Our robotics laboratory studies how snakes cross large steps, and tests the ideas on machines in an indoor arena.
We need a modular wheeled snake robot that crosses a step and lets us measure how it does so.

1. Quantity: two robots a year.
2. All forward drive must come from bending the body. That is what we study.
3. It must climb a single vertical step 350 mm high, from a level floor to a level top. The step's edge is square, and the underside must not catch on it.
4. On the level, one wheel must be able to ride over a strip 6 mm high while the other wheels stay on the floor.
5. If the drive pauses or the front pushes back, it may roll back by 15 mm at most.
6. We must be able to command each joint separately, and read its angle and load during a run.
7. Overhead cameras follow flat tags, 30 mm square, which need a plain border of at least 4 mm. With the robot straight, tags may be no more than 130 mm apart.
8. Power and data come by tether. The bench supply gives 14 V, trips at 10 A and ends in an XT30 connector. The computer has an RS-485 converter with a four-pin JST EH socket. Average power is 26 W.
9. Mass without the tether: 3 kg at most, so that one person can set it down in any posture.
10. Laid straight, with its own wiring but without the tether, it must fit a case 1,250 x 150 x 120 mm inside.
11. A damaged wheel must come off with one hand tool, without taking the body apart.
12. It works indoors on dry, hard surfaces at 15 to 30 °C.
13. This is a mid-priced research tool: cost counts, but repeatable runs count more.

The designer's answer:

**How many joints a 350 mm step takes**

The body has to lie on two levels and bridge the height between them. It must bend up and down for the bridge, and sideways for the drive. I alternate pitch and yaw joints, with a wheel pair at each pitch joint. The spacings are 57 and 55 mm, so wheel pairs stand 112 mm apart.

Four such links at 55° rise 4 × 112 × sin 55° = 367 mm, enough to set the head on the step. At about 0.25 kg a link, those four and one level link at the head load the foot of the bridge with about 2.0 N m. The part left on the floor must balance that. With ten wheel pairs it gives about 4.5 × 2.44 N × 0.24 m = 2.6 N m. With nine it gives 3.5 × 2.44 × 0.19 = 1.6 N m, and the robot tips forward in this posture. So there are ten pitch and nine yaw servos in turn. The first has nothing ahead of it to move and only forms the head, which leaves eighteen working joints.

**One servo type for every joint**

Four links held out level ask 4 × 2.44 N × 0.224 m = 2.2 N m. For yaw, a middle joint that drags half the body sideways at a friction of 0.8 asks about 0.8 × 11.6 N × 0.27 m = 2.5 N m. A servo with 1.5 N m of stall torque would fail both.

I choose the Dynamixel XM430-W350-R: 4.6 N m at stall, 0.92 N m lasting, 324°/s unloaded, with its 353.5:1 reducer, encoder and driver inside. A sideways wave of 30° at 0.25 Hz peaks at 30 × 2π × 0.25 = 47°/s. The servo has no brake, so a long reach can be held only briefly before it heats up. If it cuts out, about 1.25 kg of raised front drops. So the controller lowers the front as soon as a servo reads 55 °C, 5 °C short of its shutdown, or a joint that holds the front has run at its current limit for half a second. Whether that leaves time enough is to be tested. The front can also fall sideways or lose power. The arena therefore gets a barrier 1.2 m clear of the robot's path, more than its whole length of 1,107 mm, and people stay outside it from the start of a run until the front is down.

**The servos are the skeleton**

A 3.2 mm plastic housing round every servo would add about 0.4 kg, and that weight also loads the bridge. I leave the servos bare and join them with forks that span the driven horn on one side and a bought idler on the other.

Eight M2 screws on a 16 mm circle take the stall torque: 4.6 / (8 × 0.008) = 72 N each. On the 2 mm of plastic under each head that is 72 / (2 × 2) = 18 MPa. PETG yields at about 45 MPa when cool, but is weaker near the servos' 60 °C, so this joint has to be tested warm at stall. Four screws hold the idler, as it carries no torque. A cradle inside each cheek locates horn and idler on the axis.

The pitch fork is a collar round the rear of the yaw servo. The yaw fork grips the pitch servo above and below, with a web behind it. Stations 5 to 8 use two separate cheeks instead. A cheek's two screws are 12 mm apart and would see 4.6 / 0.012 = 383 N each at stall, so a heel 32 mm wide bears on the servo's rear face and shares the torque.

The spacings are tight. With pitch bent 90° down, the skid below one servo passes the end of the servo ahead with 55 − 18.9 − 35.25 = 0.85 mm to spare.

**Wheels that follow the floor**

On rigid axles, a 6 mm strip would lift the neighbouring wheels. A soft tyre alone can't absorb it: the chosen O-ring's cord is only 5.3 mm thick. So each wheel hangs on a 31 mm leading arm with 10 mm of travel.

A coil of 0.4 mm wire, 3.1 mm across with seven active turns, gives about 1.8 N/mm, or 0.4 N/mm at the wheel through the 2.1:1 lever. Each wheel carries 23.2 N / 20 = 1.16 N and settles 2.5 mm, which leaves 7.5 mm for the strip. At full travel the lowest cheek is still 0.9 mm above the floor.

The arm turns on a brass bush in a servo's corner counterbore, held by a longer cover screw. A printed saddle under the servo carries both upper spring seats and the arms' stops.

**Holding ground without a motor**

Free wheels would let the robot roll back from the step. A roller clutch would hold with almost no lost motion, but it needs a hardened shaft and a separate bearing to carry the wheel. I use a 623 ball bearing and a twelve-tooth ratchet on the hub. One tooth is 30°, or 12.6 mm at the 24 mm tyre radius.

The pawl is a 3 × 1.5 mm acetal blade, 20.9 mm from screw to tip. Fixed at one end and pinned at the other, it buckles at 2.05π² × 2,800 × 0.84 / 20.9² = 109 N. I estimate 16 N on a foot wheel at the point of rolling over. Even at a friction of 1.4, that puts 16 × 1.4 × 24 / 7.1 = 76 N on the blade, so the tyre skids first.

**An underside that meets a square edge**

Saddles and collars start with 25° ramps, and the screw heads below are sunk or lie above the lowest faces. The lower yaw cheeks reach 5.65 mm lower than their feet. A shoulder only 4 mm long would stand at about 55° there, and be the likeliest place to catch. So it is drawn out to a ramp of 25°, 11 mm long, which starts behind the skid and above its underside. The ramp is as wide as the heel, so that a slanting edge finds no corner either, and its screws are sunk. The upper cheeks do without it, as there it would run into a splice when pitch joint 5 bends to 82°. At full pitch the collar ahead stays 24 − 20.5 = 3.5 mm away from it.

**Two a year: print, turn and cut**

No mould pays at this number. Milled aluminium forks would be stiffer, but the collar with its cheeks needs several set-ups. The frames, arms, wheels and hubs are filament-printed in PETG, the frames and arms laid so that the beads follow their main load. Screw holes are drilled, and pivots and bearing seats reamed. Bushes and axle spacers are turned from brass C360, pawls are laser-cut, and springs are coiled from music wire. Servos, bearings, O-ring tyres, plugs and screws are bought.

**Wires that cross eighteen moving joints**

A 16 AWG trunk runs along the back under the tag plates. Each servo has its own 21 AWG branch from a splice, so a 3 A contact carries only that servo's 2.7 A. Three stalled servos draw 8.1 A; a fourth would trip the supply. So the controller gives each servo a current limit to suit the posture, serves the joints that hold the front first, and lowers one limit before it raises another. Together the limits never exceed 8.5 A; with 19 × 0.04 = 0.8 A for the servos' electronics that makes 9.3 A. The climb has to be tested at those limits. The RS-485 pair passes from servo to servo. Slack loops cross the pitch joints, and a tie at station 9 takes the tether's pull.

A tether crimped straight on would have to go into the case too. So a latching six-way plug parts it from the robot behind the last splice, with the trunk, the data pair and its ground in one housing. Five metres of tether weigh about 0.2 kg and drag with 0.8 × 2.0 = 1.6 N; the latch bears that, and the trunk hands it on to the tie.

**Building and repairing it**

Servos are centred before the horns are joined, since the horns have no key. Saddles and forks go on, then the segments are joined from the head backwards, before wheels cover the screws. Arms, springs and wheels follow, then wiring, tag plates and tags. The axle nut and spacer are pressed into the arm, so one hex key removes a wheel. Opening a pitch joint means taking its wheels off first, and turning the joint to reach the screws behind the arms.

**Check against the brief**

- Quantity: suits two a year; no tooling.
- Drive by bending: met; no wheel has a motor.
- 350 mm step: reach met at 367 − 10 = 357 mm, with the foot's wheels on their upper stops and the head's hanging free. The 2.0 N m is within the 4.6 N m at stall but above the lasting 0.92 N m, so the time that a climb may take before a servo reaches 55 °C has to be measured. The climb is to be tested.
- Square edge: saddles, collars and yaw cheeks all meet it with 25° ramps; to be tested.
- 6 mm strip: met on the level, with 7.5 mm left.
- Roll-back: 12.6 mm for one tooth, plus 1 to 2 mm as a locked wheel pushes its arm up; the margin is thin, so to be tested.
- Joint command and readings: met by the servos.
- Tags: met; 112 mm apart, 116 mm at the tail, with 5 mm borders.
- Tether: connectors and voltage met; the current limits keep the draw to 9.3 A, below the 10 A trip; 26 W average to be tested.
- Mass: met at 2.37 kg.
- Case: length met at 1,107 mm; about 110 mm wide and 95 mm high with the wire loops, to be tested. The tether unplugs; the leads that stay reach about 50 mm past the tail, where 1,250 − 1,107 = 143 mm are free.
- Wheel change: met, with one hex key.
- Indoor use: met on dry, hard floors; the servos aren't sealed. The servos shut down at 60 °C to spare the PETG, which softens from about 70 °C. How long they can work in a room at 30 °C is open until a warm trial.
- Cost: not costed; quotes are needed, first for the nineteen servos.
- Repeatable runs: not shown; the spread over runs with the same gait and current limits has to be measured.

The main weakness is rolling over sideways, as the track is only 75 mm. The tail must curl to both sides while the front rears; I estimate about 4° of lean in hand, still to be tested. Above about 4.3 N a wheel sits on its upper stop, so the wheels at the foot of the bridge lose their springing. An arm should bear about 48 N sideways, against 19 N when the whole robot slides, but a wedged wheel can see 4.6 / 0.056 = 82 N from a stalled yaw servo and break off. That stays open: the arm needs a stronger section, or the yaw servos a limit below 48 × 0.056 = 2.7 N m, barely above the 2.5 N m they need. The trunk loop at pitch joint 9 has only about 3 mm to spare at full bend, also to be tested.

design.py (build123d, millimetres) builds the pieces and their assembly, and ends with product, the parts list, where each made piece names the folder of its shop programs. Its other words: bodies: what moves as one, the first standing still; joins: how the copies of a body hold; joints: a tree, each at 0 in the pose drawn; flexible: thin and springy; stops: copies that meet at the end of a range; rolls: how it runs on the floor; springs: their two ends; cables: drawn only; order: each copy with the way it comes from, and how far; show: about six seconds of the product at work; set: formed after fitting; along: threaded on before the wire is fixed; bends: pressed aside as the other moves; yearly: how many are made in a year; spec: the ratings, loads, sizes and flows of such a product; drives: what moves each axis; tools: tool points with their payload. Part 1 of 2:

FILE: design.py
"""Wheeled snake robot: ten pitch and nine yaw servos in turn, with twenty sprung one-way wheels.

In every segment x points to the tail, y to the robot's right and z up, from the middle of its servo's output axis.
"""
from collections import defaultdict
from math import asin, atan2, cos, degrees, radians, sin, tan

from build123d import *

STATIONS = 10
PITCH_TO_YAW, YAW_TO_PITCH = 57, 55
PITCH_LIMIT, YAW_LIMIT = 90, 70
PITCH_POSE = dict(enumerate((0, 3, -64, -11, 8, 73, 0, 0, 0, 0), 1))  # the part ahead rises
YAW_POSE = dict(enumerate((21, 6, -1, 0, 0, -1, -21, -27, -21), 1))  # the part ahead turns left
ROOT, ROOT_HEADING = 7, -24  # the station on the floor from which the joints are counted
LEFT, RIGHT = -1, 1

# Servo, Dynamixel X430 interface: length along x, width along y, horn toward +z
SERVO_L, SERVO_W, SERVO_T, SERVO_NOSE, SERVO_CORNER = 46.5, 28.5, 34, 11.25, 2.5
SERVO_END, SERVO_SIDE, SERVO_FACE = SERVO_L - SERVO_NOSE, SERVO_W / 2, SERVO_T / 2
SEAMS, SEAM = (11.5, -8), 0.3  # the middle case lies between the front and back covers
CABLE_COVER = (11, 28)  # from and to, on the back
MOUNT_FRONT, MOUNT_REAR, MOUNT_HALF, END_HALF = 4, 28, 6, 8  # M2.5 on 12 x 24 and 12 x 16
MOUNT_D, MOUNT_DEPTH = 2.5, 4  # a screw may go 3 deep here, and 2 deep in horn and idler
CORNER_FRONT, CORNER_REAR, CORNER_HALF = -8, 32, 11  # M2.5 on 22 x 40
CORNER_BORE, CORNER_SINK = 4.8, 2  # each cover has four screws, which pass it in plain holes and bite in the middle case
HORN_D, HORN_T, HORN_FACE, HORN_PCD, HORN_SCREW_D = 20.5, 3, 19, 16, 2
SHAFT_D, SHAFT_L, HORN_GAP, RUNNING = 8, 5, 0.6, 0.06
CAP_D, CAP_T, CAP_BORE = 11.5, 1, 6
HORN_SCREW_SINK, HORN_SCREW_HEAD, HORN_SCREW_KEY = 6.4, 4.6, 2
PLUG_L, PLUG_T, PLUG_H, PLUG_PROUD, PIN_PITCH = 12, 3.8, 6.5, 0.5, 2.5  # JST EH, four pins
PLUG_KEY_W, PLUG_KEY_T, PLUG_GRIP = 4, 0.5, 0.04
SOCKET_X, SOCKET_Z = 17.5, -11  # one socket in each flank; the two are in parallel

# Forks and cheeks
WALL, LEAD_IN, PLAY = 3.2, 0.5, 0.2
M2_CLEAR, M25_CLEAR, M3_CLEAR = 2.2, 2.7, 3.2  # ISO 273, fine
CHEEK_R, CHEEK_T, CHEEK_BORE = 11.5, 4, 8.5
FORK_PLAY = 0.1  # a side, over horn and idler; the cheeks spring shut under their screws
CHEEK_INNER = HORN_FACE + FORK_PLAY
CHEEK_FACE = CHEEK_INNER + CHEEK_T
CRADLE_R, CRADLE_INNER = HORN_D / 2 + FORK_PLAY, SERVO_FACE + 0.5  # inside each cheek, it stops horn or idler on the axis
CRADLE_HALF, CRADLE_SHORT = 9, 6.5
HORN_SINK_D, HORN_SINK = 4.2, 2  # the heads lie flush, so that the belly slides over an edge
HORN_SCREWS = [(HORN_PCD / 2 * cos(radians(a)), HORN_PCD / 2 * sin(radians(a))) for a in range(0, 360, 45)]
IDLER_SCREWS = HORN_SCREWS[::2]  # the idler carries no torque
FOOT_FRONT, RAMP_FROM, RAMP_TO, HEEL, HEEL_DROP = 24, 31, 35, 38.5, 4
FOOT_HOLES, FOOT_TOP = (-MOUNT_HALF, MOUNT_HALF), SERVO_SIDE + WALL
WEB_HALF, TAPER_TO = 16, 43.5
COLLAR_HALF, COLLAR_PLAY, COLLAR_SIDE_PLAY, COLLAR_CORNER = 20.5, 0.3, 0.1, 1
FLARE_TO, FLARE_INNER, GUSSET = 36.5, 38, 3
BELLY_RAMP = 25  # degrees: collar, saddle and yaw cheek ride up on the step's edge
TAIL_TOP, TAIL_END, TAIL_MARKER_X = 21, 70, 56

# Markers
MARKER, MARKER_T, MARKER_X, MARKER_RISE = 40, 2, 52, 7
RIB_W, RIB_T = 16, 1.2
LEG_X, LEG_INNER, LEG_OUTER, NOTCH, BARB, BARB_LEAD = -3, 9, 13.2, 1, 0.4, 1
LEG_L = {LEFT: 10, RIGHT: 7}  # unlike, so that a plate goes on one way only
TAG, SMALL_TAG, TAG_T = 30, (20, 14), 0.2
PITCH_TAG_AT, YAW_TAG_AT = (4, 2), (4, -1)

# Suspension: the arm's sizes run from its pivot
ARM_L, ARM_TOP, ARM_UNDER, ARM_INNER, ARM_OUTER, ARM_REST, WHEEL_TRAVEL = 31, 3, -4.5, 24, 29, 2, 10
ARM_BUMP = degrees(asin(sin(radians(ARM_REST)) + WHEEL_TRAVEL / ARM_L))
ARM_SWING = ARM_BUMP - ARM_REST
RIB_L, RIB_INNER = 19, 21.2  # with its rib an arm bears 48 N sideways at the tyre; the whole robot slides at 19 N
BOSS_D, AXLE_BOSS_D, END_PLAY = 9.5, 10, 0.2
PIVOT_D, PIVOT_PLAY, PIVOT_SINK_D, PIVOT_SHOULDER = CORNER_BORE, 0.08, 6.5, 25
BUSH_FLANGE_D, BUSH_FLANGE_T, BUSH_BORE, EDGE = 6, 1.3, 2.6, 0.2
BUSH_CONE = (BUSH_FLANGE_D - PIVOT_D + PIVOT_PLAY) / 2
BUSH_FOOT = SERVO_FACE - CORNER_SINK
BUSH_L = PIVOT_SHOULDER + END_PLAY + BUSH_FLANGE_T - BUSH_FOOT
SPRING_D, SPRING_WIRE, SPRING_FREE, SPRING_FITTED, SPRING_COILS = 3.1, 0.4, 9.5, 9.3, 7
SPRING_X, SPRING_Y, SPRING_SEAT = -14.5, 24.2, 1.5
POCKET_D, POCKET_MOUTH_D, POCKET_L = 3.4, 4.4, 4
# The spring lies along the chord of its lower seat's arc, so both seats are in line at either stop.
SPRING_LEAN = degrees(atan2(SPRING_SEAT, -SPRING_X)) + (ARM_REST + ARM_BUMP) / 2
SADDLE_FRONT, LEDGE_FRONT, LEDGE_REAR, POST_OUTER = -5, 13, 23.5, 20.6
LEDGE_UNDER, LEDGE_TOP, LEDGE_OUTER, LEDGE_CORNER = -2, 4.5, 27.5, 2
SKID_UNDER, SKID_HALF, SKID_NOSE_HALF, SKID_LIP, SKID_SINK_D = -18.9, 16, 10, 0.4, 5.2
NUT_AF, NUT_T, NUT_GRIP = 5.5, 2.4, 0.08  # ISO 4032 M3, pressed into its pocket

# Wheel and ratchet: z runs outward from the tyre's middle
TRACK, TYRE_BORE, TYRE_CORD = 75, 37.5, 5.3
TYRE_R = TYRE_BORE / 2 + TYRE_CORD
WHEEL_D, WHEEL_T = 43, 7
GROOVE_D, GROOVE_FLOOR, GROOVE_MOUTH = 37.8, 2.5, 6.1
WINDOWS, WINDOW_INNER, WINDOW_OUTER, SPOKE_W = 10, 10, 16.5, 3.6
HUB_D, HUB_PLAY, HUB_BORE, HUB_DISH = 16, 0.3, 8, 0.8
KEY_W, KEY_H, KEY_END = 2, 0.8, 1
BEARING_BORE, BEARING_D, BEARING_W, BEARING_RING, BEARING_Z = 3, 10, 4, 5.2, -1.5  # 623
BEARING_SEAT = BEARING_D - 0.06
STAKES, STAKE_W, STAKE_OVER, STAKE_T = 3, 1.6, 0.6, 0.5
TEETH, TOOTH_TIP, TOOTH_ROOT, RATCHET_FROM, RATCHET_TO = 12, 7.5, 6.6, -7.9, -4.3  # shallow teeth keep the pawl's drag low
SPACER_D, SPACER_NOSE_D, SPACER_NOSE_L, SPACER_CONE = 7, 5, 1.5, 1
SPACER_L = TRACK / 2 + BEARING_Z - ARM_OUTER
SPIGOT_D, SPIGOT_GRIP, SPIGOT_LEAD = 4.8, 0.04, 0.3
SPIGOT_L = ARM_OUTER - ARM_INNER - NUT_T - 0.1  # the nut squeezes the arm by the rest, then meets the spigot
PAWL_T, PAWL_W, PAWL_Y, PAWL_SLOPE, PAWL_BITE = 1.5, 3, 31.3, 5, 20  # the tyre skids before the blade buckles
PAWL_GAP, PAWL_PRELOAD = 0.4, 0.25
PAWL_SCREW_X, PAWL_ROOT_L, PAWL_HOLE, PAWL_PILOT, PAWL_STOP_H = -7.5, 6, 2.3, 1.8, PAWL_T
PAWL_STOP_L = BOSS_D / 2  # the shoulder, and the pawl's tail beside it, which passes above the pivot's counterbore
PAWL_REST = TOOTH_ROOT * cos(radians(PAWL_BITE)) - PAWL_GAP * tan(radians(PAWL_BITE))  # the tooth's back under the tip
PAWL_TIP = (TOOTH_ROOT * sin(radians(PAWL_BITE)) + PAWL_GAP - ARM_L, PAWL_REST - PAWL_PRELOAD)
PAWL_L = (PAWL_SCREW_X - PAWL_TIP[0]) / cos(radians(PAWL_SLOPE))
ARM_MIDDLE = (ARM_INNER + ARM_OUTER) / 2
PAWL_SEAT = Pos(PAWL_SCREW_X, 0, PAWL_TIP[1] - PAWL_L * sin(radians(PAWL_SLOPE))) * Rot(0, PAWL_SLOPE, 0)

# Wiring
DATA_D, BRANCH_D, TRUNK_D, TAPED_D = 1, 1.3, 2.2, 5.6  # 26, 21 and 16 AWG; both trunk wires in tape
CRIMP_L, CRIMP, CRIMP_BORE = 8, (6, 3.2), (5, 2.2)
JACKET_L, JACKET = 14, (7, 4.2)
CRIMP_Y = JACKET[0] / 2
WRAP_L, WRAP, WRAP_SLOT = 16, (17, 7), (2 * JACKET[0], JACKET[1])
SLEEVE_L, SLEEVE_D, SLEEVE_BORE = 20, 5, 2.6
END_CAP_L, END_CAP_D, END_CAP_TIP = 12, 3.4, 1.5
BAND_L, BAND_D, BAND_BORE = 6, 7, 5.8
COUPLING, COUPLING_NOSE, COUPLING_PITCH = (13.8, 9.6), (11.4, 7.2), 4.2  # six ways in two rows
LATCH_FROM, LATCH_TO, LATCH_ROOT, LATCH_W, LATCH_T = -6, 10, 3, 5, 1.2
CATCH_X, CATCH_H = -4, 0.7  # the inlet's bead, which the latch hooks behind
INLET_L, COUPLING_NOSE_L, COUPLING_GRIP_L = 20, 10, 14
TIE_X, TIE_Y, TIE_SPAN, TIE_W, TIE_T, TIE_HEAD = 41.5, -4.4, 6.4, 2.5, 1, (4.4, 4.4, 3)
XT30 = (13.7, 10.2, 5.2)

PIVOT = Pos(CORNER_REAR, 0, -CORNER_HALF)
ON_ITS_SIDE = Rot(-90, 0, 0)  # a pitch servo has its horn on the right
FROM_BELOW = (Align.CENTER, Align.CENTER, Align.MIN)
FROM_ABOVE = (Align.CENTER, Align.CENTER, Align.MAX)


def across(y):
    """The plane at y, drawn in x and z; a positive extrusion runs toward -y."""
    return Plane.XZ.offset(-y)


def side_of(side):
    """Turns z to point out of that side."""
    return Rot(-90 * side, 0, 0)


# ---------------------------------------------------------------- printed pieces

def cradle_outline(root, axis):
    """The pad inside a cheek, from its root to the arc that horn or idler is pushed against."""
    with BuildSketch(mode=Mode.PRIVATE) as cradle:
        with Locations((root, 0)):
            Rectangle(axis - CRADLE_SHORT - root, 2 * CRADLE_HALF, align=(Align.MIN, Align.CENTER))
        with Locations((axis, 0)):
            Circle(CRADLE_R, mode=Mode.SUBTRACT)
    return cradle.sketch


def make_pitch_fork():
    """A collar round the rear of a yaw servo, with two cheeks for the next pitch servo."""
    outer, inner, tip = FOOT_TOP, SERVO_SIDE + COLLAR_SIDE_PLAY, YAW_TO_PITCH + CHEEK_R
    cradle = cradle_outline(SERVO_END, YAW_TO_PITCH)
    with BuildPart() as fork:
        with BuildSketch(Plane.XY):
            Polygon((RAMP_FROM, SERVO_SIDE), (SERVO_END, SERVO_SIDE), (SERVO_END, outer - 1), (FLARE_INNER, CHEEK_INNER),
                    (tip - 2 * LEAD_IN, CHEEK_INNER), (tip, CHEEK_INNER + LEAD_IN), (tip, CHEEK_FACE), (FLARE_TO, CHEEK_FACE),
                    (RAMP_FROM, outer), align=None)
            mirror(about=Plane.XZ)
        extrude(amount=COLLAR_HALF, both=True)
        with BuildSketch(Plane.XZ):
            Polygon((RAMP_FROM, -CHEEK_R - GUSSET), (SERVO_END, -CHEEK_R - GUSSET), (SERVO_END + GUSSET, -CHEEK_R),
                    (YAW_TO_PITCH, -CHEEK_R), (YAW_TO_PITCH, CHEEK_R), (SERVO_END + GUSSET, CHEEK_R),
                    (SERVO_END, CHEEK_R + GUSSET), (RAMP_FROM, CHEEK_R + GUSSET), align=None)
            with Locations((YAW_TO_PITCH, 0)):
                Circle(CHEEK_R)
        extrude(amount=CHEEK_FACE, both=True, mode=Mode.INTERSECT)
        with BuildSketch(Plane.YZ.offset(FOOT_FRONT)):
            RectangleRounded(2 * outer, 2 * COLLAR_HALF, COLLAR_CORNER)
        extrude(amount=SERVO_END - FOOT_FRONT)
        with BuildSketch(Plane.XY):  # the pocket stops on the servo's chamfered corners
            half = [(FOOT_FRONT, inner + LEAD_IN), (FOOT_FRONT + LEAD_IN, inner),
                    (SERVO_END - SERVO_CORNER - COLLAR_SIDE_PLAY, inner), (SERVO_END - 1, SERVO_SIDE - SERVO_CORNER + 1),
                    (SERVO_END, SERVO_SIDE - SERVO_CORNER + 1)]
            Polygon(*[(x, -y) for x, y in half], *half[::-1], align=None)
        extrude(amount=SERVO_FACE + COLLAR_PLAY, both=True, mode=Mode.SUBTRACT)
        with BuildSketch(Plane.XZ):  # the ramp under the collar
            rise = COLLAR_HALF - SERVO_FACE - COLLAR_PLAY
            Polygon((FOOT_FRONT, -COLLAR_HALF), (FOOT_FRONT + rise / tan(radians(BELLY_RAMP)), -COLLAR_HALF),
                    (FOOT_FRONT, rise - COLLAR_HALF), align=None)
        extrude(amount=outer, both=True, mode=Mode.SUBTRACT)
        for side, screws in ((LEFT, IDLER_SCREWS), (RIGHT, HORN_SCREWS)):
            with BuildSketch(Plane(side_of(side)).offset(CRADLE_INNER)):
                add(cradle)
            extrude(amount=CHEEK_INNER - CRADLE_INNER)
            with Locations(*[Pos(MOUNT_REAR, side * outer, z) * side_of(side) for z in FOOT_HOLES]):
                Hole(M25_CLEAR / 2, WALL)
            with Locations(Pos(YAW_TO_PITCH, side * CHEEK_FACE, 0) * side_of(side)):
                Hole(CHEEK_BORE / 2, CHEEK_T)
                with Locations(*screws):
                    CounterBoreHole(M2_CLEAR / 2, HORN_SINK_D / 2, HORN_SINK, CHEEK_T)
    return fork.part


def foot_profile(top, end):
    """From the foot on a pitch servo, with a heel behind its rear face, up to a tongue."""
    under = top - CHEEK_T
    return [(FOOT_FRONT, SERVO_SIDE + LEAD_IN), (FOOT_FRONT + LEAD_IN, SERVO_SIDE), (SERVO_END - SERVO_CORNER, SERVO_SIDE),
            (SERVO_END, SERVO_SIDE - SERVO_CORNER), (SERVO_END, SERVO_SIDE - HEEL_DROP), (HEEL, SERVO_SIDE - HEEL_DROP),
            (HEEL, under - 1), (HEEL + 1, under), (end - 2 * LEAD_IN, under), (end, under + LEAD_IN), (end, top), (RAMP_TO, top),
            (RAMP_FROM, FOOT_TOP), (FOOT_FRONT, FOOT_TOP)]


def notches(marker_x):
    """Where the legs of a marker plate sit in a tongue's edges."""
    with BuildSketch(mode=Mode.PRIVATE) as both:
        for side, length in LEG_L.items():
            with Locations((marker_x + LEG_X, side * CHEEK_R)):
                Rectangle(length + 2 * PLAY, 2 * NOTCH)
    return both.sketch


def make_yaw_cheek(lower=True):
    """Reaches from the top or the bottom of a pitch servo to the horn or idler of the yaw servo behind; its wide heel takes the torque."""
    cradle, leg_seats = cradle_outline(HEEL, PITCH_TO_YAW), notches(MARKER_X)
    foot = foot_profile(CHEEK_FACE, PITCH_TO_YAW + CHEEK_R)
    front = [(SERVO_END, WEB_HALF), (SERVO_END, CHEEK_R), (FOOT_FRONT, CHEEK_R)]
    if lower:  # the ramp is as wide as the heel, and starts above the skid's underside
        foot[-2:] = [(FOOT_FRONT, CHEEK_FACE - (RAMP_TO - FOOT_FRONT) * tan(radians(BELLY_RAMP)))]
        front = [(FOOT_FRONT, WEB_HALF)]
    with BuildPart() as cheek:
        with BuildSketch(Plane.XZ):
            Polygon(*foot, align=None)
        extrude(amount=WEB_HALF, both=True)
        with BuildSketch(Plane.XY):
            Polygon((FOOT_FRONT, 0), (PITCH_TO_YAW, 0), (PITCH_TO_YAW, CHEEK_R), (TAPER_TO, CHEEK_R), (HEEL, WEB_HALF),
                    *front, align=None)
            mirror(about=Plane.XZ)
            with Locations((PITCH_TO_YAW, 0)):
                Circle(CHEEK_R)
            add(leg_seats, mode=Mode.SUBTRACT)
        extrude(amount=CHEEK_FACE, mode=Mode.INTERSECT)
        with BuildSketch(Plane.XY.offset(CRADLE_INNER)):
            add(cradle)
        extrude(amount=CHEEK_INNER - CRADLE_INNER)
        with Locations(*[(MOUNT_REAR, y, CHEEK_FACE) for y in FOOT_HOLES]):  # the heads lie sunk in the ramp
            CounterBoreHole(M25_CLEAR / 2, SKID_SINK_D / 2, CHEEK_FACE - FOOT_TOP, CHEEK_FACE - SERVO_SIDE)
        with Locations((PITCH_TO_YAW, 0, CHEEK_FACE)):
            Hole(CHEEK_BORE / 2, CHEEK_T)
            with Locations(*HORN_SCREWS):
                CounterBoreHole(M2_CLEAR / 2, HORN_SINK_D / 2, HORN_SINK, CHEEK_T)
    return cheek.part


def make_upper_yaw_cheek():
    """Without the ramp, to clear the splices at full pitch."""
    return make_yaw_cheek(lower=False)


def make_yaw_fork():
    """Both cheeks in one, with a web across the pitch servo's rear face and two slots for a cable tie."""
    upper, lower = make_upper_yaw_cheek(), make_yaw_cheek()
    with BuildPart() as fork:
        add(upper)
        add(lower, rotation=(180, 0, 0))
        with BuildSketch(Plane.YZ.offset(SERVO_END)):
            Rectangle(2 * WEB_HALF, 2 * SERVO_SIDE)
        extrude(amount=HEEL - SERVO_END)
        with BuildSketch(Plane.XY.offset(CHEEK_FACE)):
            with Locations((TIE_X, TIE_Y)), GridLocations(0, TIE_SPAN, 1, 2):
                Rectangle(TIE_W + 2 * PLAY, TIE_T + 2 * PLAY)
        extrude(amount=-CHEEK_T, mode=Mode.SUBTRACT)
        with Locations((TIE_X, TIE_Y, CHEEK_INNER)):  # the tie lies sunk in the cradle, clear of the servo
            Box(TIE_W + 2 * PLAY, TIE_SPAN + TIE_T + 2 * PLAY, CHEEK_INNER - CRADLE_INNER, align=FROM_ABOVE, mode=Mode.SUBTRACT)
    return fork.part


def make_tail_support():
    """Carries the last marker plate behind the tail servo."""
    leg_seats = notches(TAIL_MARKER_X)
    with BuildPart() as support:
        with BuildSketch(Plane.XZ):
            Polygon(*foot_profile(TAIL_TOP, TAIL_END), align=None)
        extrude(amount=CHEEK_R, both=True)
        with BuildSketch(Plane.XY):
            add(leg_seats)
        extrude(amount=TAIL_TOP, mode=Mode.SUBTRACT)
        with Locations(*[(MOUNT_REAR, y, FOOT_TOP) for y in FOOT_HOLES]):
            Hole(M25_CLEAR / 2, WALL)
    return support.part


def make_marker_plate():
    """Stands on two legs, so that the wires pass under it. The plate bows as their barbs clip round the tongue, whose upper face is z = 0."""
    floor, tip = CHEEK_R - NOTCH, -CHEEK_T - BARB - BARB_LEAD
    with BuildPart() as plate:
        with BuildSketch(Plane.XY.offset(MARKER_RISE)):
            RectangleRounded(MARKER, MARKER, 1)
        extrude(amount=MARKER_T)
        with BuildSketch(Plane.XY.offset(MARKER_RISE)):
            Rectangle(RIB_W, MARKER)
        extrude(amount=-RIB_T)
        leg = [(LEG_INNER, 0), (floor + PLAY, 0), (floor + PLAY, PLAY - CHEEK_T), (floor - BARB, -CHEEK_T - BARB), (floor + PLAY, tip),
               (LEG_OUTER - 1, tip), (LEG_OUTER, tip + 1), (LEG_OUTER, MARKER_RISE), (LEG_INNER, MARKER_RISE)]  # a barb lets go at 45 degrees
        for side, length in LEG_L.items():
            with BuildSketch(Plane.YZ.offset(LEG_X)):
                Polygon(*[(side * y, z) for y, z in leg], align=None)
            extrude(amount=length / 2, both=True)
    return plate.part


def spring_axis(lift=0):
    """The spring's lower end and its line, in the frame of an arm that is lifted so far from its rest."""
    return Pos(SPRING_X, SPRING_Y, SPRING_SEAT) * Rot(0, SPRING_LEAN - ARM_REST - lift, 0)


def make_spring_saddle():
    """A skid under a pitch servo, which covers its unused lower socket. On each side a ledge takes the spring, and a foot stops the arm from dropping."""
    base, lip = -FOOT_TOP, -SERVO_SIDE - SKID_LIP
    with BuildPart() as saddle:
        with BuildSketch(Plane.XZ):
            Polygon((SADDLE_FRONT, -SERVO_SIDE), (SADDLE_FRONT, lip), (SADDLE_FRONT + (lip - SKID_UNDER) / tan(radians(BELLY_RAMP)), SKID_UNDER),
                    (LEDGE_REAR, SKID_UNDER), (LEDGE_REAR, -SERVO_SIDE), align=None)
        extrude(amount=SKID_HALF, both=True)
        with BuildSketch(Plane.XY):
            Polygon((SADDLE_FRONT, 0), (LEDGE_REAR, 0), (LEDGE_REAR, SKID_HALF), (MOUNT_FRONT, SKID_HALF), (SADDLE_FRONT, SKID_NOSE_HALF), align=None)
        extrude(amount=SKID_UNDER, mode=Mode.INTERSECT)
        with BuildSketch(Plane.YZ.offset(LEDGE_FRONT)):
            Polygon((0, SKID_UNDER), (SKID_HALF, SKID_UNDER), (LEDGE_OUTER, base), (LEDGE_OUTER, LEDGE_TOP - LEDGE_CORNER),
                    (LEDGE_OUTER - LEDGE_CORNER, LEDGE_TOP), (SERVO_FACE + PLAY + LEAD_IN, LEDGE_TOP), (SERVO_FACE + PLAY, LEDGE_TOP - 1),
                    (SERVO_FACE + PLAY, -SERVO_SIDE), (0, -SERVO_SIDE), align=None)
        extrude(amount=LEDGE_REAR - LEDGE_FRONT)
        with BuildSketch(across(SKID_HALF)):  # a second ramp beside the skid, which also clears the fork's gusset
            Polygon((LEDGE_FRONT, base), (LEDGE_FRONT, SKID_UNDER), (LEDGE_FRONT + (base - SKID_UNDER) / tan(radians(BELLY_RAMP)), SKID_UNDER), align=None)
        extrude(amount=SKID_HALF - LEDGE_OUTER, mode=Mode.SUBTRACT)
        with BuildSketch(across(POST_OUTER)):  # the room that the arm swings in
            def on_arm(x, z, angle):
                return x, (CORNER_REAR - x) * tan(radians(angle)) + z / cos(radians(angle)) - CORNER_HALF
            knee = CORNER_REAR - (LEDGE_UNDER - on_arm(CORNER_REAR, ARM_TOP, ARM_BUMP)[1]) / tan(radians(ARM_BUMP))
            Polygon(on_arm(LEDGE_FRONT, ARM_UNDER, ARM_REST), on_arm(LEDGE_REAR, ARM_UNDER, ARM_REST), (LEDGE_REAR, LEDGE_UNDER),
                    (knee, LEDGE_UNDER), on_arm(LEDGE_FRONT, ARM_TOP, ARM_BUMP), align=None)
        extrude(amount=POST_OUTER - ARM_OUTER, mode=Mode.SUBTRACT)
        with Locations(PIVOT * Rot(0, ARM_REST, 0) * spring_axis() * Pos(0, 0, SPRING_FITTED)):
            Cone(POCKET_MOUTH_D / 2, POCKET_D / 2, POCKET_L, align=FROM_ABOVE, mode=Mode.SUBTRACT)
        with Locations(Pos(MOUNT_FRONT, MOUNT_HALF, SKID_UNDER) * Rot(180, 0, 0)):
            CounterBoreHole(M25_CLEAR / 2, SKID_SINK_D / 2, base - SKID_UNDER, 2 * WALL)
        mirror(about=Plane.XZ)
    return saddle.part


def make_right_arm():
    """Swings on the pivot bush; carries the spring, the pawl and, at its front end, the wheel's axle."""
    with BuildPart() as arm:
        with BuildSketch(across(ARM_OUTER)):
            Polygon((0, ARM_TOP), (-ARM_L, ARM_TOP), (-ARM_L, ARM_UNDER), (0, ARM_UNDER), align=None)
            with Locations((-ARM_L, 0)):
                Circle(AXLE_BOSS_D / 2)
        extrude(amount=ARM_OUTER - ARM_INNER)
        with BuildSketch(across(ARM_OUTER)):
            Circle(BOSS_D / 2)
        extrude(amount=ARM_OUTER - SERVO_FACE - END_PLAY)
        with BuildSketch(across(ARM_INNER)):  # the rib, which ends behind the fork's cheek
            Polygon((0, ARM_TOP), (-RIB_L, ARM_TOP), (-RIB_L, ARM_UNDER), (0, ARM_UNDER), align=None)
        extrude(amount=ARM_INNER - RIB_INNER)
        with Locations(PAWL_SEAT * Pos(0, ARM_MIDDLE, 0)):  # the pawl's pad, and the shoulder that takes its thrust
            Box(PAWL_ROOT_L, ARM_OUTER - ARM_INNER, 2, align=FROM_ABOVE)
            with Locations((PAWL_ROOT_L / 2, 0, PAWL_STOP_H)):
                Box(PAWL_STOP_L, ARM_OUTER - ARM_INNER, 3, align=(Align.MIN, Align.CENTER, Align.MAX))
            Hole(PAWL_PILOT / 2, BOSS_D)
        with Locations(spring_axis(), spring_axis(ARM_SWING)):  # a flared pocket with a ridged floor: the spring stands square at either stop
            Cone(POCKET_D / 2, POCKET_MOUTH_D / 2, POCKET_L, align=FROM_BELOW, mode=Mode.SUBTRACT)
        with Locations(Pos(0, ARM_OUTER, 0) * side_of(RIGHT)):
            cone = (PIVOT_SINK_D - PIVOT_D) / 2
            Hole(PIVOT_SINK_D / 2, ARM_OUTER - PIVOT_SHOULDER - cone)
            with Locations((0, 0, PIVOT_SHOULDER + cone - ARM_OUTER)):
                Cone(PIVOT_D / 2, PIVOT_SINK_D / 2, cone, align=FROM_ABOVE, mode=Mode.SUBTRACT)
            Hole(PIVOT_D / 2, ARM_OUTER)
            with Locations((-ARM_L, 0)):
                CounterSinkHole(SPIGOT_D / 2, SPIGOT_D / 2 + SPIGOT_LEAD, ARM_OUTER - ARM_INNER, 90)
        with BuildSketch(across(ARM_INNER + NUT_T)):
            with Locations((-ARM_L, 0)):
                RegularPolygon((NUT_AF - NUT_GRIP) / 2, 6, major_radius=False)
        extrude(amount=NUT_T, mode=Mode.SUBTRACT)
        with Locations(Pos(-ARM_L, ARM_INNER, 0) * side_of(LEFT)):  # the nut's lead-in
            CounterSinkHole(SPIGOT_D / 2, NUT_AF / 2 + LEAD_IN, NUT_T, 90)
    return arm.part


def make_left_arm():
    right = make_right_arm()
    with BuildPart() as arm:
        add(right)
        mirror(about=Plane.XZ, mode=Mode.REPLACE)
    return arm.part


def make_wheel():
    """A ten-spoked disc with a groove that the O-ring is stretched into; the same on both sides."""
    with BuildPart() as wheel:
        Cylinder(WHEEL_D / 2, WHEEL_T)
        with BuildSketch(Plane.XZ):
            Polygon((GROOVE_D / 2, -GROOVE_FLOOR / 2), (WHEEL_D / 2, -GROOVE_MOUTH / 2), (WHEEL_D / 2, GROOVE_MOUTH / 2),
                    (GROOVE_D / 2, GROOVE_FLOOR / 2), align=None)
        revolve(axis=Axis.Z, mode=Mode.SUBTRACT)
        with BuildSketch():
            Circle(WINDOW_OUTER)
            Circle(WINDOW_INNER, mode=Mode.SUBTRACT)
            with PolarLocations(WINDOW_OUTER / 2, WINDOWS):
                Rectangle(WINDOW_OUTER + 2, SPOKE_W, mode=Mode.SUBTRACT)
        extrude(amount=WHEEL_T, both=True, mode=Mode.SUBTRACT)
        with Locations(Pos(0, 0, -WHEEL_T / 2) * Rot(180, 0, 0)):
            CounterSinkHole(HUB_D / 2, HUB_D / 2 + LEAD_IN, counter_sink_angle=90)
        with Locations((0, 0, KEY_END)):
            Box(HUB_D + 2 * (KEY_H + PLAY), KEY_W + 2 * PLAY, WHEEL_T, align=FROM_ABOVE, mode=Mode.SUBTRACT)
    return wheel.part


def make_left_hub(staked=True):
    """Is keyed into the wheel, and ends in the ratchet. The bearing lies between a shoulder and three lugs, staked with a hot tip."""
    radius = (HUB_D - HUB_PLAY) / 2
    cone_end = RATCHET_TO + radius - TOOTH_ROOT
    with BuildPart() as hub:
        with BuildSketch(Plane.XY.offset(RATCHET_FROM)):
            angles = [radians(PAWL_BITE - 360 / TEETH * k) for k in range(TEETH)]
            Polygon(*[(r * sin(a), r * cos(a)) for a in angles for r in (TOOTH_ROOT, TOOTH_TIP)], align=None)
        extrude(amount=cone_end - RATCHET_FROM)
        with BuildSketch(Plane.XZ):
            Polygon((0, RATCHET_TO), (TOOTH_ROOT - EDGE, RATCHET_TO), (radius, cone_end), (radius, WHEEL_T / 2 - LEAD_IN),
                    (radius - LEAD_IN, WHEEL_T / 2), (0, WHEEL_T / 2), align=None)
        revolve(axis=Axis.Z)
        with BuildSketch(Plane.XZ):
            Polygon((radius - EDGE, cone_end), (HUB_D / 2 + KEY_H, cone_end + KEY_H + EDGE), (HUB_D / 2 + KEY_H, KEY_END),
                    (radius - EDGE, KEY_END), align=None)
            mirror(about=Plane.YZ)
        extrude(amount=KEY_W / 2, both=True)
        with Locations((0, 0, WHEEL_T / 2)):
            CounterSinkHole(BEARING_SEAT / 2, BEARING_D / 2 + HUB_DISH, WHEEL_T / 2 - BEARING_Z, 90)
            Hole(HUB_BORE / 2)
        if staked:
            with Locations((0, 0, BEARING_Z + BEARING_W)), PolarLocations(BEARING_D / 2, STAKES):
                Box(2 * STAKE_OVER, STAKE_W, STAKE_T, align=FROM_BELOW)
    return hub.part


def make_right_hub(staked=True):
    left = make_left_hub(staked)
    with BuildPart() as hub:
        add(left)
        mirror(about=Plane.XZ, mode=Mode.REPLACE)
    return hub.part


# ---------------------------------------------------------------- cut, turned and coiled pieces

PAWL_OUTLINE = [(PAWL_ROOT_L / 2, -3), (PAWL_ROOT_L / 2, ARM_OUTER - ARM_MIDDLE), (PAWL_ROOT_L / 2 + PAWL_STOP_L, ARM_OUTER - ARM_MIDDLE),
                (PAWL_ROOT_L / 2 + PAWL_STOP_L, PAWL_Y - ARM_MIDDLE + PAWL_W / 2), (-PAWL_L, PAWL_Y - ARM_MIDDLE + PAWL_W / 2),
                (-PAWL_L, PAWL_Y - ARM_MIDDLE - PAWL_W / 2), (-PAWL_ROOT_L / 2 - 1, PAWL_Y - ARM_MIDDLE - PAWL_W / 2),
                (-PAWL_ROOT_L / 2, PAWL_Y - ARM_MIDDLE - PAWL_W / 2 - 1), (-PAWL_ROOT_L / 2, -3)]


def make_pawl():
    """A springy blade beside the arm, with a root for one screw; its tail bears on the arm's outer face, so that the thrust can't swivel it.

    Turned over, it serves the other side.
    """
    with BuildPart() as pawl:
        with BuildSketch():
            Polygon(*PAWL_OUTLINE, align=None)
            Circle(PAWL_HOLE / 2, mode=Mode.SUBTRACT)
        extrude(amount=PAWL_T / 2, both=True)
    return pawl.part


def make_pivot_bush():
    """Stands in the counterbore of a cover screw, which a longer one replaces; its conical flange keeps the arm on."""
    shank, under = (PIVOT_D - PIVOT_PLAY) / 2, BUSH_L - BUSH_FLANGE_T
    with BuildPart() as bush:
        with BuildSketch(Plane.XZ):
            Polygon((BUSH_BORE / 2, 0), (shank - EDGE, 0), (shank, EDGE), (shank, under), (BUSH_FLANGE_D / 2, under + BUSH_CONE),
                    (BUSH_FLANGE_D / 2, BUSH_L), (BUSH_BORE / 2, BUSH_L), align=None)
        revolve(axis=Axis.Z)
    return bush.part


def make_axle_spacer():
    """Its spigot is pressed into the arm, whose face is z = 0; its nose bears on the bearing's inner ring only."""
    step, spigot = SPACER_L - SPACER_NOSE_L, (SPIGOT_D + SPIGOT_GRIP) / 2
    with BuildPart() as spacer:
        with BuildSketch(Plane.XZ):
            Polygon((M3_CLEAR / 2, -SPIGOT_L), (spigot - SPIGOT_LEAD, -SPIGOT_L), (spigot, SPIGOT_LEAD - SPIGOT_L), (spigot, 0),
                    (SPACER_D / 2, 0), (SPACER_D / 2, step - SPACER_CONE), (SPACER_NOSE_D / 2, step),
                    (SPACER_NOSE_D / 2, SPACER_L - EDGE), (SPACER_NOSE_D / 2 - EDGE, SPACER_L), (M3_CLEAR / 2, SPACER_L), align=None)
        revolve(axis=Axis.Z)
    return spacer.part


def make_spring():
    with BuildPart() as spring:
        Cylinder(SPRING_D / 2, SPRING_FITTED, align=FROM_BELOW)
        Hole(SPRING_D / 2 - SPRING_WIRE)
    return spring.part


# ---------------------------------------------------------------- bought pieces

def plug_seat(side):
    """A plug's place in a servo's flank: its leads leave along z, its key lies at +y and its first pin at -x."""
    return Pos(SOCKET_X, side * (SERVO_SIDE + PLUG_PROUD), SOCKET_Z) * side_of(side) * Rot(0, 0, 90 + 90 * side)


def servo_taps():
    """Mouth, way in and depth of each M2.5 thread of a servo; all lie in its aluminium middle case."""
    sides = [((x, s * SERVO_SIDE, z), (0, -s, 0), MOUNT_DEPTH) for x in (MOUNT_FRONT, MOUNT_REAR) for s in (-1, 1) for z in (-MOUNT_HALF, MOUNT_HALF)]
    end = [((SERVO_END, y, z), (-1, 0, 0), MOUNT_DEPTH) for y in (-END_HALF, END_HALF) for z in (-MOUNT_HALF, MOUNT_HALF)]
    corners = [((x, y, max(SEAMS)), (0, 0, -1), max(SEAMS) - min(SEAMS)) for x, y in CORNERS]
    return sides + end + corners


CORNERS = [(x, y) for x in (CORNER_FRONT, CORNER_REAR) for y in (-CORNER_HALF, CORNER_HALF)]
HORN_SIDE, IDLER_SIDE = Rot(0, 0, 0), Rot(180, 0, 0)


def make_servo_case():
    """Front cover, middle case and back cover, with the cable cover and the idler's stub and cap; all nineteen are alike."""
    recess = HORN_FACE - HORN_T - HORN_GAP
    socket = make_bus_plug(PLUG_L - PLUG_GRIP)
    with BuildPart() as case:
        with BuildSketch() as outline:
            with Locations((-SERVO_NOSE, 0)):
                Rectangle(SERVO_L, SERVO_W, align=(Align.MIN, Align.CENTER))
            chamfer(outline.vertices(), SERVO_CORNER)
        extrude(amount=SERVO_FACE, both=True)
        for z in SEAMS:
            with BuildSketch(Plane.XY.offset(z)):
                add(outline.sketch)
                add(offset(outline.sketch, -SEAM, kind=Kind.INTERSECTION, mode=Mode.PRIVATE), mode=Mode.SUBTRACT)
            extrude(amount=SEAM, mode=Mode.SUBTRACT)
        with Locations(*[(x, 0, -SERVO_FACE) for x in CABLE_COVER]):
            Box(SEAM, SERVO_W, SEAM, align=FROM_BELOW, mode=Mode.SUBTRACT)
        for face, seam in zip((HORN_SIDE, IDLER_SIDE), SEAMS):
            with Locations(face * Pos(0, 0, recess)):
                Cylinder(HORN_D / 2 + EDGE, HORN_T, align=FROM_BELOW, mode=Mode.SUBTRACT)
            with Locations(*[face * Pos(x, y, SERVO_FACE) for x, y in CORNERS]):
                CounterBoreHole(M25_CLEAR / 2, CORNER_BORE / 2, CORNER_SINK, SERVO_FACE - abs(seam))
        with Locations((0, 0, recess)):
            Hole(SHAFT_D / 2, SHAFT_L)
        with Locations((0, 0, -HORN_FACE + EDGE)):
            Cylinder((SHAFT_D - RUNNING) / 2, HORN_T + 1, align=FROM_BELOW)
            Cylinder(CAP_D / 2, CAP_T, align=FROM_BELOW)
            Cylinder(CAP_BORE / 2, SHAFT_L, align=FROM_BELOW, mode=Mode.SUBTRACT)
        for mouth, way, depth in servo_taps():
            with Locations(Plane(mouth, z_dir=way)):
                Cylinder(MOUNT_D / 2, depth, align=FROM_BELOW, mode=Mode.SUBTRACT)
        with Locations(plug_seat(LEFT), plug_seat(RIGHT)):
            add(socket, mode=Mode.SUBTRACT)
    return case.part


def make_servo_horn():
    with BuildPart() as horn:
        with Locations((0, 0, HORN_FACE)):
            Cylinder(HORN_D / 2, HORN_T, align=FROM_ABOVE)
            Cylinder((SHAFT_D - RUNNING) / 2, HORN_T + SHAFT_L, align=FROM_ABOVE)
            with PolarLocations(HORN_PCD / 2, 8):
                Hole(HORN_SCREW_D / 2, HORN_T)
        with BuildSketch(Plane.XY.offset(HORN_FACE)):  # round the centre screw's head
            Circle(HORN_SCREW_SINK / 2)
            Circle(HORN_SCREW_HEAD / 2, mode=Mode.SUBTRACT)
            RegularPolygon(HORN_SCREW_KEY / 2, 6, major_radius=False)
        extrude(amount=-HORN_T / 2, mode=Mode.SUBTRACT)
    return horn.part


def make_servo_idler():
    with BuildPart() as idler:
        with Locations(Rot(180, 0, 0) * Pos(0, 0, HORN_FACE)):
            Cylinder(HORN_D / 2, HORN_T, align=FROM_ABOVE)
            CounterBoreHole(SHAFT_D / 2, CAP_D / 2 + EDGE, CAP_T + EDGE + RUNNING, HORN_T)
            with PolarLocations(HORN_PCD / 2, 8):
                Hole(HORN_SCREW_D / 2, HORN_T)
    return idler.part


def make_bus_plug(length=PLUG_L):
    with BuildPart() as plug:
        with BuildSketch():
            Rectangle(length, PLUG_T)
            with Locations((0, PLUG_T / 2)):
                Rectangle(PLUG_KEY_W, 2 * PLUG_KEY_T)
        extrude(amount=-PLUG_H)
    return plug.part


def make_tyre():
    with BuildPart() as tyre:
        Torus((TYRE_BORE + TYRE_CORD) / 2, TYRE_CORD / 2)
    return tyre.part


def make_inner_ring():
    with BuildPart() as ring:
        Cylinder(BEARING_RING / 2, BEARING_W, align=FROM_BELOW)
        Hole(BEARING_BORE / 2)
    return ring.part


def make_outer_ring():
    """With its two seals, which lie below the faces."""
    with BuildPart() as ring:
        Cylinder(BEARING_D / 2, BEARING_W, align=FROM_BELOW)
        chamfer(ring.edges().filter_by(GeomType.CIRCLE), EDGE)
        Hole((BEARING_RING + RUNNING) / 2)
        with Locations((0, 0, 0), (0, 0, BEARING_W)):
            Cylinder(BEARING_D / 2 - 0.9, 2 * EDGE, mode=Mode.SUBTRACT)
    return ring.part


def make_cap_screw(d, length, head_d, key):
    """ISO 4762."""
    with BuildPart() as screw:
        Cylinder(head_d / 2, d, align=FROM_BELOW)
        Cylinder(d / 2, length, align=FROM_ABOVE)
        with BuildSketch(Plane.XY.offset(d)):
            RegularPolygon(key / 2, 6, major_radius=False)
        extrude(amount=-d / 2, mode=Mode.SUBTRACT)
    return screw.part


def make_round_screw(d, length, head_d, head_h, key):
    """ISO 7380 button head; also the pan head of a tapping screw."""
    with BuildPart() as screw:
        with BuildSketch(Plane.XZ):
            with BuildLine():
                Polyline((head_d / 4, head_h), (0, head_h), (0, -length), (d / 2, -length), (d / 2, 0), (head_d / 2, 0), (head_d / 2, head_h / 5))
                RadiusArc((head_d / 2, head_h / 5), (head_d / 4, head_h), -head_d / 2)
            make_face()
        revolve(axis=Axis.Z)
        with BuildSketch(Plane.XY.offset(head_h)):
            RegularPolygon(key / 2, 6, major_radius=False)
        extrude(amount=-0.6 * head_h, mode=Mode.SUBTRACT)
    return screw.part


def make_axle_nut():
    with BuildPart() as nut:
        with BuildSketch():
            RegularPolygon(NUT_AF / 2, 6, major_radius=False)
            Circle(BEARING_BORE / 2, mode=Mode.SUBTRACT)
        extrude(amount=NUT_T)
    return nut.part


def make_tag(length, width):
    with BuildPart() as tag:
        Box(length, width, TAG_T, align=FROM_BELOW)
    return tag.part


def make_splice_wrap():
    """Shrunk flat over the two jacketed crimps at a branch of the trunk; the wires run along x."""
    with BuildPart() as wrap:
        with BuildSketch(Plane.YZ):
            SlotOverall(*WRAP)
            SlotOverall(*WRAP_SLOT, mode=Mode.SUBTRACT)
        extrude(amount=WRAP_L / 2, both=True)
    return wrap.part


def make_crimp_splice():
    """Pressed flat on the stripped ends of one pole: the trunk and its branches."""
    with BuildPart() as crimp:
        with BuildSketch(Plane.YZ):
            SlotOverall(*CRIMP)
            SlotOverall(*CRIMP_BORE, mode=Mode.SUBTRACT)
        extrude(amount=CRIMP_L / 2, both=True)
    return crimp.part


def make_crimp_jacket():
    """Insulates one pole's crimp, and reaches past both its ends."""
    with BuildPart() as jacket:
        with BuildSketch(Plane.YZ):
            SlotOverall(*JACKET)
            SlotOverall(*CRIMP, mode=Mode.SUBTRACT)
        extrude(amount=JACKET_L / 2, both=True)
    return jacket.part


def make_splice_sleeve():
    with BuildPart() as sleeve:
        with BuildSketch(Plane.YZ):
            Circle(SLEEVE_D / 2)
            Circle(SLEEVE_BORE / 2, mode=Mode.SUBTRACT)
        extrude(amount=SLEEVE_L / 2, both=True)
    return sleeve.part


def make_end_cap():
    """Shrunk over the end of a spare wire, which enters along x."""
    with BuildPart() as cap:
        with BuildSketch(Plane.YZ):
            Circle(END_CAP_D / 2)
        extrude(amount=END_CAP_L / 2, both=True)
        with BuildSketch(Plane.YZ.offset(END_CAP_L / 2)):
            Circle(TRUNK_D / 2)
        extrude(amount=END_CAP_TIP - END_CAP_L, mode=Mode.SUBTRACT)
    return cap.part


def make_tether_band():
    with BuildPart() as band:
        with BuildSketch(Plane.YZ):
            Circle(BAND_D / 2)
            Circle(BAND_BORE / 2, mode=Mode.SUBTRACT)
        extrude(amount=BAND_L / 2, both=True)
    return band.part


def make_tether_inlet():
    """The robot's half of the tether's coupling, a shroud round its pins. The halves meet at x = 0, and the wires enter at the far ends."""
    with BuildPart() as inlet:
        with BuildSketch(Plane.YZ):
            Rectangle(*COUPLING)
        extrude(amount=-INLET_L)
        with BuildSketch(Plane.YZ):
            Rectangle(COUPLING_NOSE[0] + 2 * PLAY, COUPLING_NOSE[1] + 2 * PLAY)
        extrude(amount=-COUPLING_NOSE_L - PLAY, mode=Mode.SUBTRACT)
        with BuildSketch(Plane.XZ):  # the bead, sloped toward the plug and square behind
            top = COUPLING[1] / 2
            Polygon((CATCH_X, top), (CATCH_X, top + CATCH_H), (CATCH_X + 0.5, top + CATCH_H), (CATCH_X + 0.5 + CATCH_H, top), align=None)
        extrude(amount=LATCH_W / 2, both=True)
    return inlet.part


def make_tether_plug():
    """The tether's half, with covered contacts, as they are live; its latch springs over the inlet's bead and hooks behind it."""
    with BuildPart() as plug:
        with BuildSketch(Plane.YZ):
            Rectangle(*COUPLING)
        extrude(amount=COUPLING_GRIP_L)
        with BuildSketch(Plane.YZ):
            Rectangle(*COUPLING_NOSE)
        extrude(amount=-COUPLING_NOSE_L)
        with BuildSketch(Plane.XZ):
            top = COUPLING[1] / 2
            under, hook = top + CATCH_H + PLAY, CATCH_X - PLAY / 2
            Polygon((LATCH_TO, top), (LATCH_TO, under + LATCH_T), (LATCH_FROM, under + LATCH_T), (LATCH_FROM, under),
                    (LATCH_FROM + CATCH_H, top + PLAY), (hook, top + PLAY), (hook, under), (LATCH_TO - LATCH_ROOT, under),
                    (LATCH_TO - LATCH_ROOT, top), align=None)
        extrude(amount=LATCH_W / 2, both=True)
    return plug.part


def make_cable_tie():
    """Drawn tight through a tongue's slots and over the trunk. z = 0 is the tongue's upper face."""
    with BuildPart() as tie:
        with BuildSketch(Plane.YZ):
            with Locations((0, (TRUNK_D - CHEEK_T) / 2)):
                RectangleRounded(TIE_SPAN + TIE_T, CHEEK_T + TRUNK_D + 2 * TIE_T, TIE_T)
                Rectangle(TIE_SPAN - TIE_T, CHEEK_T + TRUNK_D, mode=Mode.SUBTRACT)
        extrude(amount=TIE_W / 2, both=True)
        with Locations((0, 0, TRUNK_D + TIE_T / 2)):
            Box(*TIE_HEAD, align=FROM_BELOW)
    return tie.part


def make_supply_plug():
    """XT30: the leads enter at x = 0; two chamfered corners key it."""
    length, width, height = XT30
    with BuildPart() as plug:
        with BuildSketch(Plane.YZ) as outline:
            Rectangle(width, height)
            chamfer(outline.vertices().group_by(Axis.X)[0], 1.5)
        extrude(amount=length)
        with BuildSketch(Plane.YZ.offset(length)):
            with GridLocations(width / 2, 0, 2, 1):
                Circle(1)
        extrude(amount=-length / 2, mode=Mode.SUBTRACT)
    return plug.part



AXIS_HEIGHT = TYRE_R + CORNER_HALF - ARM_L * sin(radians(ARM_REST))
PITCH = {ROOT: Pos(0, 0, AXIS_HEIGHT) * Rot(0, 0, ROOT_HEADING)}
YAW = {}
for k in range(ROOT - 1, 0, -1):
    YAW[k] = PITCH[k + 1] * Rot(0, PITCH_POSE[k + 1], 0) * Pos(-YAW_TO_PITCH, 0, 0)
    PITCH[k] = YAW[k] * Rot(0, 0, YAW_POSE[k]) * Pos(-PITCH_TO_YAW, 0, 0)
for k in range(ROOT, STATIONS):
    YAW[k] = PITCH[k] * Pos(PITCH_TO_YAW, 0, 0) * Rot(0, 0, -YAW_POSE[k])
    PITCH[k + 1] = YAW[k] * Pos(YAW_TO_PITCH, 0, 0) * Rot(0, -PITCH_POSE[k + 1], 0)

# What differs from station to station
WITH_CHEEKS = (5, 6, 7, 8)
BLUE_CHEEKS = ((6, 1), (8, -1))  # station; upper or lower
BLUE_WHEELS, BLUE_ARMS, GREEN_HUBS, SHIELDED = (1, 2, 3, 4, 9, 10), (4,), (3, 8, 10), (1, 4, 7)
PITCH_TAGS, YAW_TAGS = range(3, 9), {LEFT: range(2, 9), RIGHT: range(3, 9)}
UPPER = LEFT  # the flank of a pitch servo that looks up

places, bodies = defaultdict(list), {f"pitch segment {ROOT}": []}
joins, joints, drives, stops, springs, bends, order = [], [], [], [], [], [], []


def point(frame, *at):
    return [round(v, 4) for v in (frame * Pos(*at)).position]


def way(frame, *along):
    return [round(v, 6) for v in (frame * Pos(*along)).position - frame.position]


def copy(piece, body, place):
    places[piece].append(place)
    name = f"{piece}-{len(places[piece])}"
    bodies.setdefault(body, []).append(name)
    return name


def put(copies, frame, along, travel):
    return {"put": copies, "from": way(frame, *along), "travel": travel}


def fit(piece, body, seats, travel=12):
    """Copies that go in along their own z: screws, plugs, bushes."""
    return put([copy(piece, body, seat) for seat in seats], seats[0], (0, 0, 1), travel)


def add_servo(kind, k, frame, body, output_body, output_frame, corners, sockets):
    """A servo with its horn and idler, the screws of both covers, and its bus plugs."""
    case = copy(f"{kind.capitalize()} servo case", body, frame)
    horn, idler = copy("Servo horn", output_body, output_frame), copy("Servo idler", output_body, output_frame)
    # At 14 V: 4.6 N m at stall, a fifth of it for good, 54 rpm unloaded
    drives.append({"joint": f"{kind} {k}", "by": [case, horn], "rated": 0.92, "peak": 4.6, "speed": 324, "brake": False})
    screws = [fit("Case screw", body, [frame * Pos(x, y, 0) * face * Pos(0, 0, SERVO_FACE - CORNER_SINK) for x, y in corners], 16)
              for face in (HORN_SIDE, IDLER_SIDE)]
    plugs = [fit("Bus plug", body, [frame * plug_seat(side)], 8) for side in sockets]
    joins.extend([step["put"][0], case, "press"] for step in plugs)  # held by their contacts and a friction lock
    return case, [{"put": [case, horn, idler]}, *screws, *plugs]


def add_hinge(name, rear, ahead, frame, axis, limit, posed, ahead_moves):
    """A servo's axis; its angle counts the same way on both sides of the root."""
    on, moves, sign = (rear, ahead, 1) if ahead_moves else (ahead, rear, -1)
    joints.append({"name": name, "type": "hinge", "on": on, "moves": moves, "at": point(frame, 0, 0, 0),
                   "axis": way(frame, *(sign * v for v in axis)), "range": [-limit - posed, limit - posed]})


def join_segment(group, body, frame):
    """Slides a segment, its servo driven to centre, into the cradles of the cheeks ahead, whose frame has z along their axis, and screws it on."""
    order.append(put([f"@{group}"], frame, (1, 0, 0), 60))
    for face, screws in ((HORN_SIDE, HORN_SCREWS), (IDLER_SIDE, IDLER_SCREWS)):
        order.append(fit("Horn screw", body, [frame * face * Pos(x, y, CHEEK_FACE - HORN_SINK) for x, y in screws], 8))


def add_pitch_segment(k):
    frame, body = PITCH[k], f"pitch segment {k}"
    ahead = f"yaw segment {k - 1}" if k > 1 else "head horn"
    horn_frame = frame * Rot(0, PITCH_POSE[k], 0) * ON_ITS_SIDE
    # The two pivot screws close the covers at the fourth corner.
    case, steps = add_servo("pitch", k, frame * ON_ITS_SIDE, body, ahead, horn_frame, CORNERS[:3], [UPPER])
    add_hinge(f"pitch {k}", body, ahead, frame, (0, 1, 0), PITCH_LIMIT, PITCH_POSE[k], k <= ROOT)

    def screws(piece, x, face):
        return fit(piece, body, [frame * face * Pos(x, y, FOOT_TOP) for y in FOOT_HOLES])

    top, bottom = Rot(0, 0, 0), Rot(180, 0, 0)
    saddle = copy("Spring saddle", body, frame)
    steps += [put([saddle], frame, (0, 0, -1), 25), screws("Saddle screw", MOUNT_FRONT, bottom)]
    if k == STATIONS:
        carrier = copy("Tail support", body, frame)
        steps += [put([carrier], frame, (0, 0, 1), 10), screws("Tail screw", MOUNT_REAR, top)]
    elif k in WITH_CHEEKS:
        for up, face in ((-1, bottom), (1, top)):
            cheek = "Upper yaw cheek" if up > 0 else "Yaw cheek"
            carrier = copy(f"Blue {cheek.lower()}" if (k, up) in BLUE_CHEEKS else cheek, body, frame * face)
            steps += [put([carrier], frame, (0, 0, up), 10), screws("Frame screw" if up > 0 else "Saddle screw", MOUNT_REAR, face)]
    else:
        carrier = copy("Yaw fork", body, frame)
        steps += [put([carrier], frame, (1, 0, 0), 15), screws("Frame screw", MOUNT_REAR, top), screws("Saddle screw", MOUNT_REAR, bottom)]
    if k in PITCH_TAGS:
        steps.append(fit("Small tag", body, [frame * Pos(*PITCH_TAG_AT, SERVO_SIDE)], 5))
        joins.append([steps[-1]["put"][0], case, "glue"])
    if k == 1:
        order.extend(steps)
    else:
        order.append({"group": body, "steps": steps})
        join_segment(body, ahead, horn_frame)
    return saddle, carrier

def add_yaw_segment(k):
    frame, body, ahead = YAW[k], f"yaw segment {k}", f"pitch segment {k}"
    horn_frame = PITCH[k] * Pos(PITCH_TO_YAW, 0, 0)
    case, steps = add_servo("yaw", k, frame, body, ahead, horn_frame, CORNERS, [LEFT, RIGHT])
    add_hinge(f"yaw {k}", body, ahead, frame, (0, 0, 1), YAW_LIMIT, YAW_POSE[k], k < ROOT)
    steps.append(put([copy("Pitch fork", body, frame)], frame, (1, 0, 0), 15))
    for side in (LEFT, RIGHT):
        steps.append(fit("Frame screw", body, [frame * Pos(MOUNT_REAR, side * FOOT_TOP, z) * side_of(side) for z in FOOT_HOLES]))
        if k in YAW_TAGS[side]:
            steps.append(fit("Small tag", body, [frame * Pos(YAW_TAG_AT[0], side * SERVO_SIDE, YAW_TAG_AT[1]) * side_of(side)], 5))
            joins.append([steps[-1]["put"][0], case, "glue"])
    order.append({"group": body, "steps": steps})
    join_segment(body, ahead, horn_frame)


def add_wheel(k, side, saddle):
    """One arm with its spring and pawl, and the wheel on it."""
    hand = "left" if side == LEFT else "right"
    segment, arm_body, wheel_body = f"pitch segment {k}", f"{hand} arm {k}", f"{hand} wheel {k}"
    frame = PITCH[k] * PIVOT * Rot(0, ARM_REST, 0)

    def outward(x, y):
        return frame * Pos(x, side * y, 0) * side_of(side)

    arm = copy(f"Blue {hand} arm" if k in BLUE_ARMS else f"{hand.capitalize()} arm", arm_body, frame)
    nut = copy("Axle nut", arm_body, outward(-ARM_L, ARM_INNER))
    pad = frame * PAWL_SEAT * Pos(0, side * ARM_MIDDLE, 0)
    pawl = copy("Pawl", arm_body, pad * Pos(0, 0, PAWL_T / 2) * Rot(90 - 90 * side, 0, 0))
    spacer = fit("Axle spacer", arm_body, [outward(-ARM_L, ARM_OUTER)], 10)
    joins.extend([[nut, arm, "press"], [spacer["put"][0], arm, "press"]])
    order.append({"group": arm_body, "steps": [{"put": [arm]}, put([nut], frame, (0, -side, 0), 5), spacer, put([pawl], pad, (0, 0, 1), 5),
                                               fit("Pawl screw", arm_body, [pad * Pos(0, 0, PAWL_T)])]})
    order.append(put([f"@{arm_body}"], frame, (0, side, 0), 15))
    order.append(fit("Pivot bush", segment, [outward(0, BUSH_FOOT)], 16))
    order.append(fit("Pivot screw", segment, [outward(0, BUSH_FOOT + BUSH_L)], 30))
    seat = frame * Pos(0, (side - RIGHT) * SPRING_Y, 0) * spring_axis()
    spring = copy("Spring", segment, seat)
    order.append(put([spring], frame, (0, side, 0), 10))
    springs.append({"copy": spring, "from": [arm_body, point(seat, 0, 0, 0)], "to": [segment, point(seat, 0, 0, SPRING_FITTED)]})

    axle = outward(-ARM_L, TRACK / 2)
    wheel = copy("Blue wheel" if k in BLUE_WHEELS else "White wheel", wheel_body, axle)
    hub = copy(f"Green {hand} hub" if k in GREEN_HUBS else f"{hand.capitalize()} hub", wheel_body, axle)
    tyre = copy("Tyre", wheel_body, axle)
    kind = "Shielded" if k in SHIELDED else "Sealed"
    outer = copy(f"{kind} bearing outer ring", wheel_body, axle * Pos(0, 0, BEARING_Z))
    inner = copy("Bearing inner ring", arm_body, axle * Pos(0, 0, BEARING_Z))
    joins.extend([[hub, wheel, "glue"], [outer, hub, "press"], [hub, outer, "stake"]])
    order.append({"group": wheel_body, "steps": [{"put": [wheel]}, put([hub], axle, (0, 0, -1), 12), put([outer, inner], axle, (0, 0, 1), 8),
                                                 put([tyre], axle, (0, 0, 1), 10)]})
    order.append(put([f"@{wheel_body}"], axle, (0, 0, 1), 15))  # the hub's bore finds the spacer's cone, and hangs on it
    order.append(fit("Axle screw", arm_body, [axle * Pos(0, 0, BEARING_Z + BEARING_W)], 20))

    lift = round(ARM_SWING, 2)
    joints.append({"name": arm_body, "type": "hinge", "on": segment, "moves": arm_body, "at": point(outward(0, ARM_INNER), 0, 0, 0),
                   "axis": way(frame, 0, 1, 0), "range": [0, lift]})
    joints.append({"name": wheel_body, "type": "hinge", "on": arm_body, "moves": wheel_body, "at": point(axle, 0, 0, 0), "axis": way(frame, 0, -1, 0)})
    stops.extend({"joint": arm_body, "at": at, "between": [arm, saddle]} for at in (0, lift))
    if k == 1:
        bends.append([pawl, hub])


def add_marker(k, carrier):
    body = f"pitch segment {k}"
    seat = PITCH[k] * (Pos(TAIL_MARKER_X, 0, TAIL_TOP) if k == STATIONS else Pos(MARKER_X, 0, CHEEK_FACE))
    plate, tag = fit("Marker plate", body, [seat], 15), fit("Marker tag", body, [seat * Pos(0, 0, MARKER_RISE + MARKER_T)], 5)
    order.extend([plate, tag])
    joins.extend([[plate["put"][0], carrier, "snap"], [tag["put"][0], plate["put"][0], "glue"]])


saddles, carriers = {}, {}
for k in range(1, STATIONS + 1):
    saddles[k], carriers[k] = add_pitch_segment(k)
    if k < STATIONS:
        add_yaw_segment(k)
for k in saddles:
    for side in (LEFT, RIGHT):
        add_wheel(k, side, saddles[k])

# ---------------------------------------------------------------- wiring

GROUND, SUPPLY, DATA = 0, 1, (2, 3)  # pins of the bus
POLE = {SUPPLY: -1, GROUND: 1}  # the side of a wrap on which each crimp lies
LAST_YAW = STATIONS - 1

# What lies on the wires of a yaw segment: its middle, its heading from the tail's way toward the left, and its dip
WRAPS = {2: ((21, -26, 22), 0, 25), 3: ((23, -19, 25), 45, 0), 4: ((26, -14, 24.5), 50, 0), 5: ((23, -19, 25), 70, 0),
         6: ((19, -24, 13), 90, 70), 7: ((26, -11, 24.5), 50, 0), 8: ((19, -24, 13), 90, 70), LAST_YAW: ((36, -112, -12), 90, 25)}
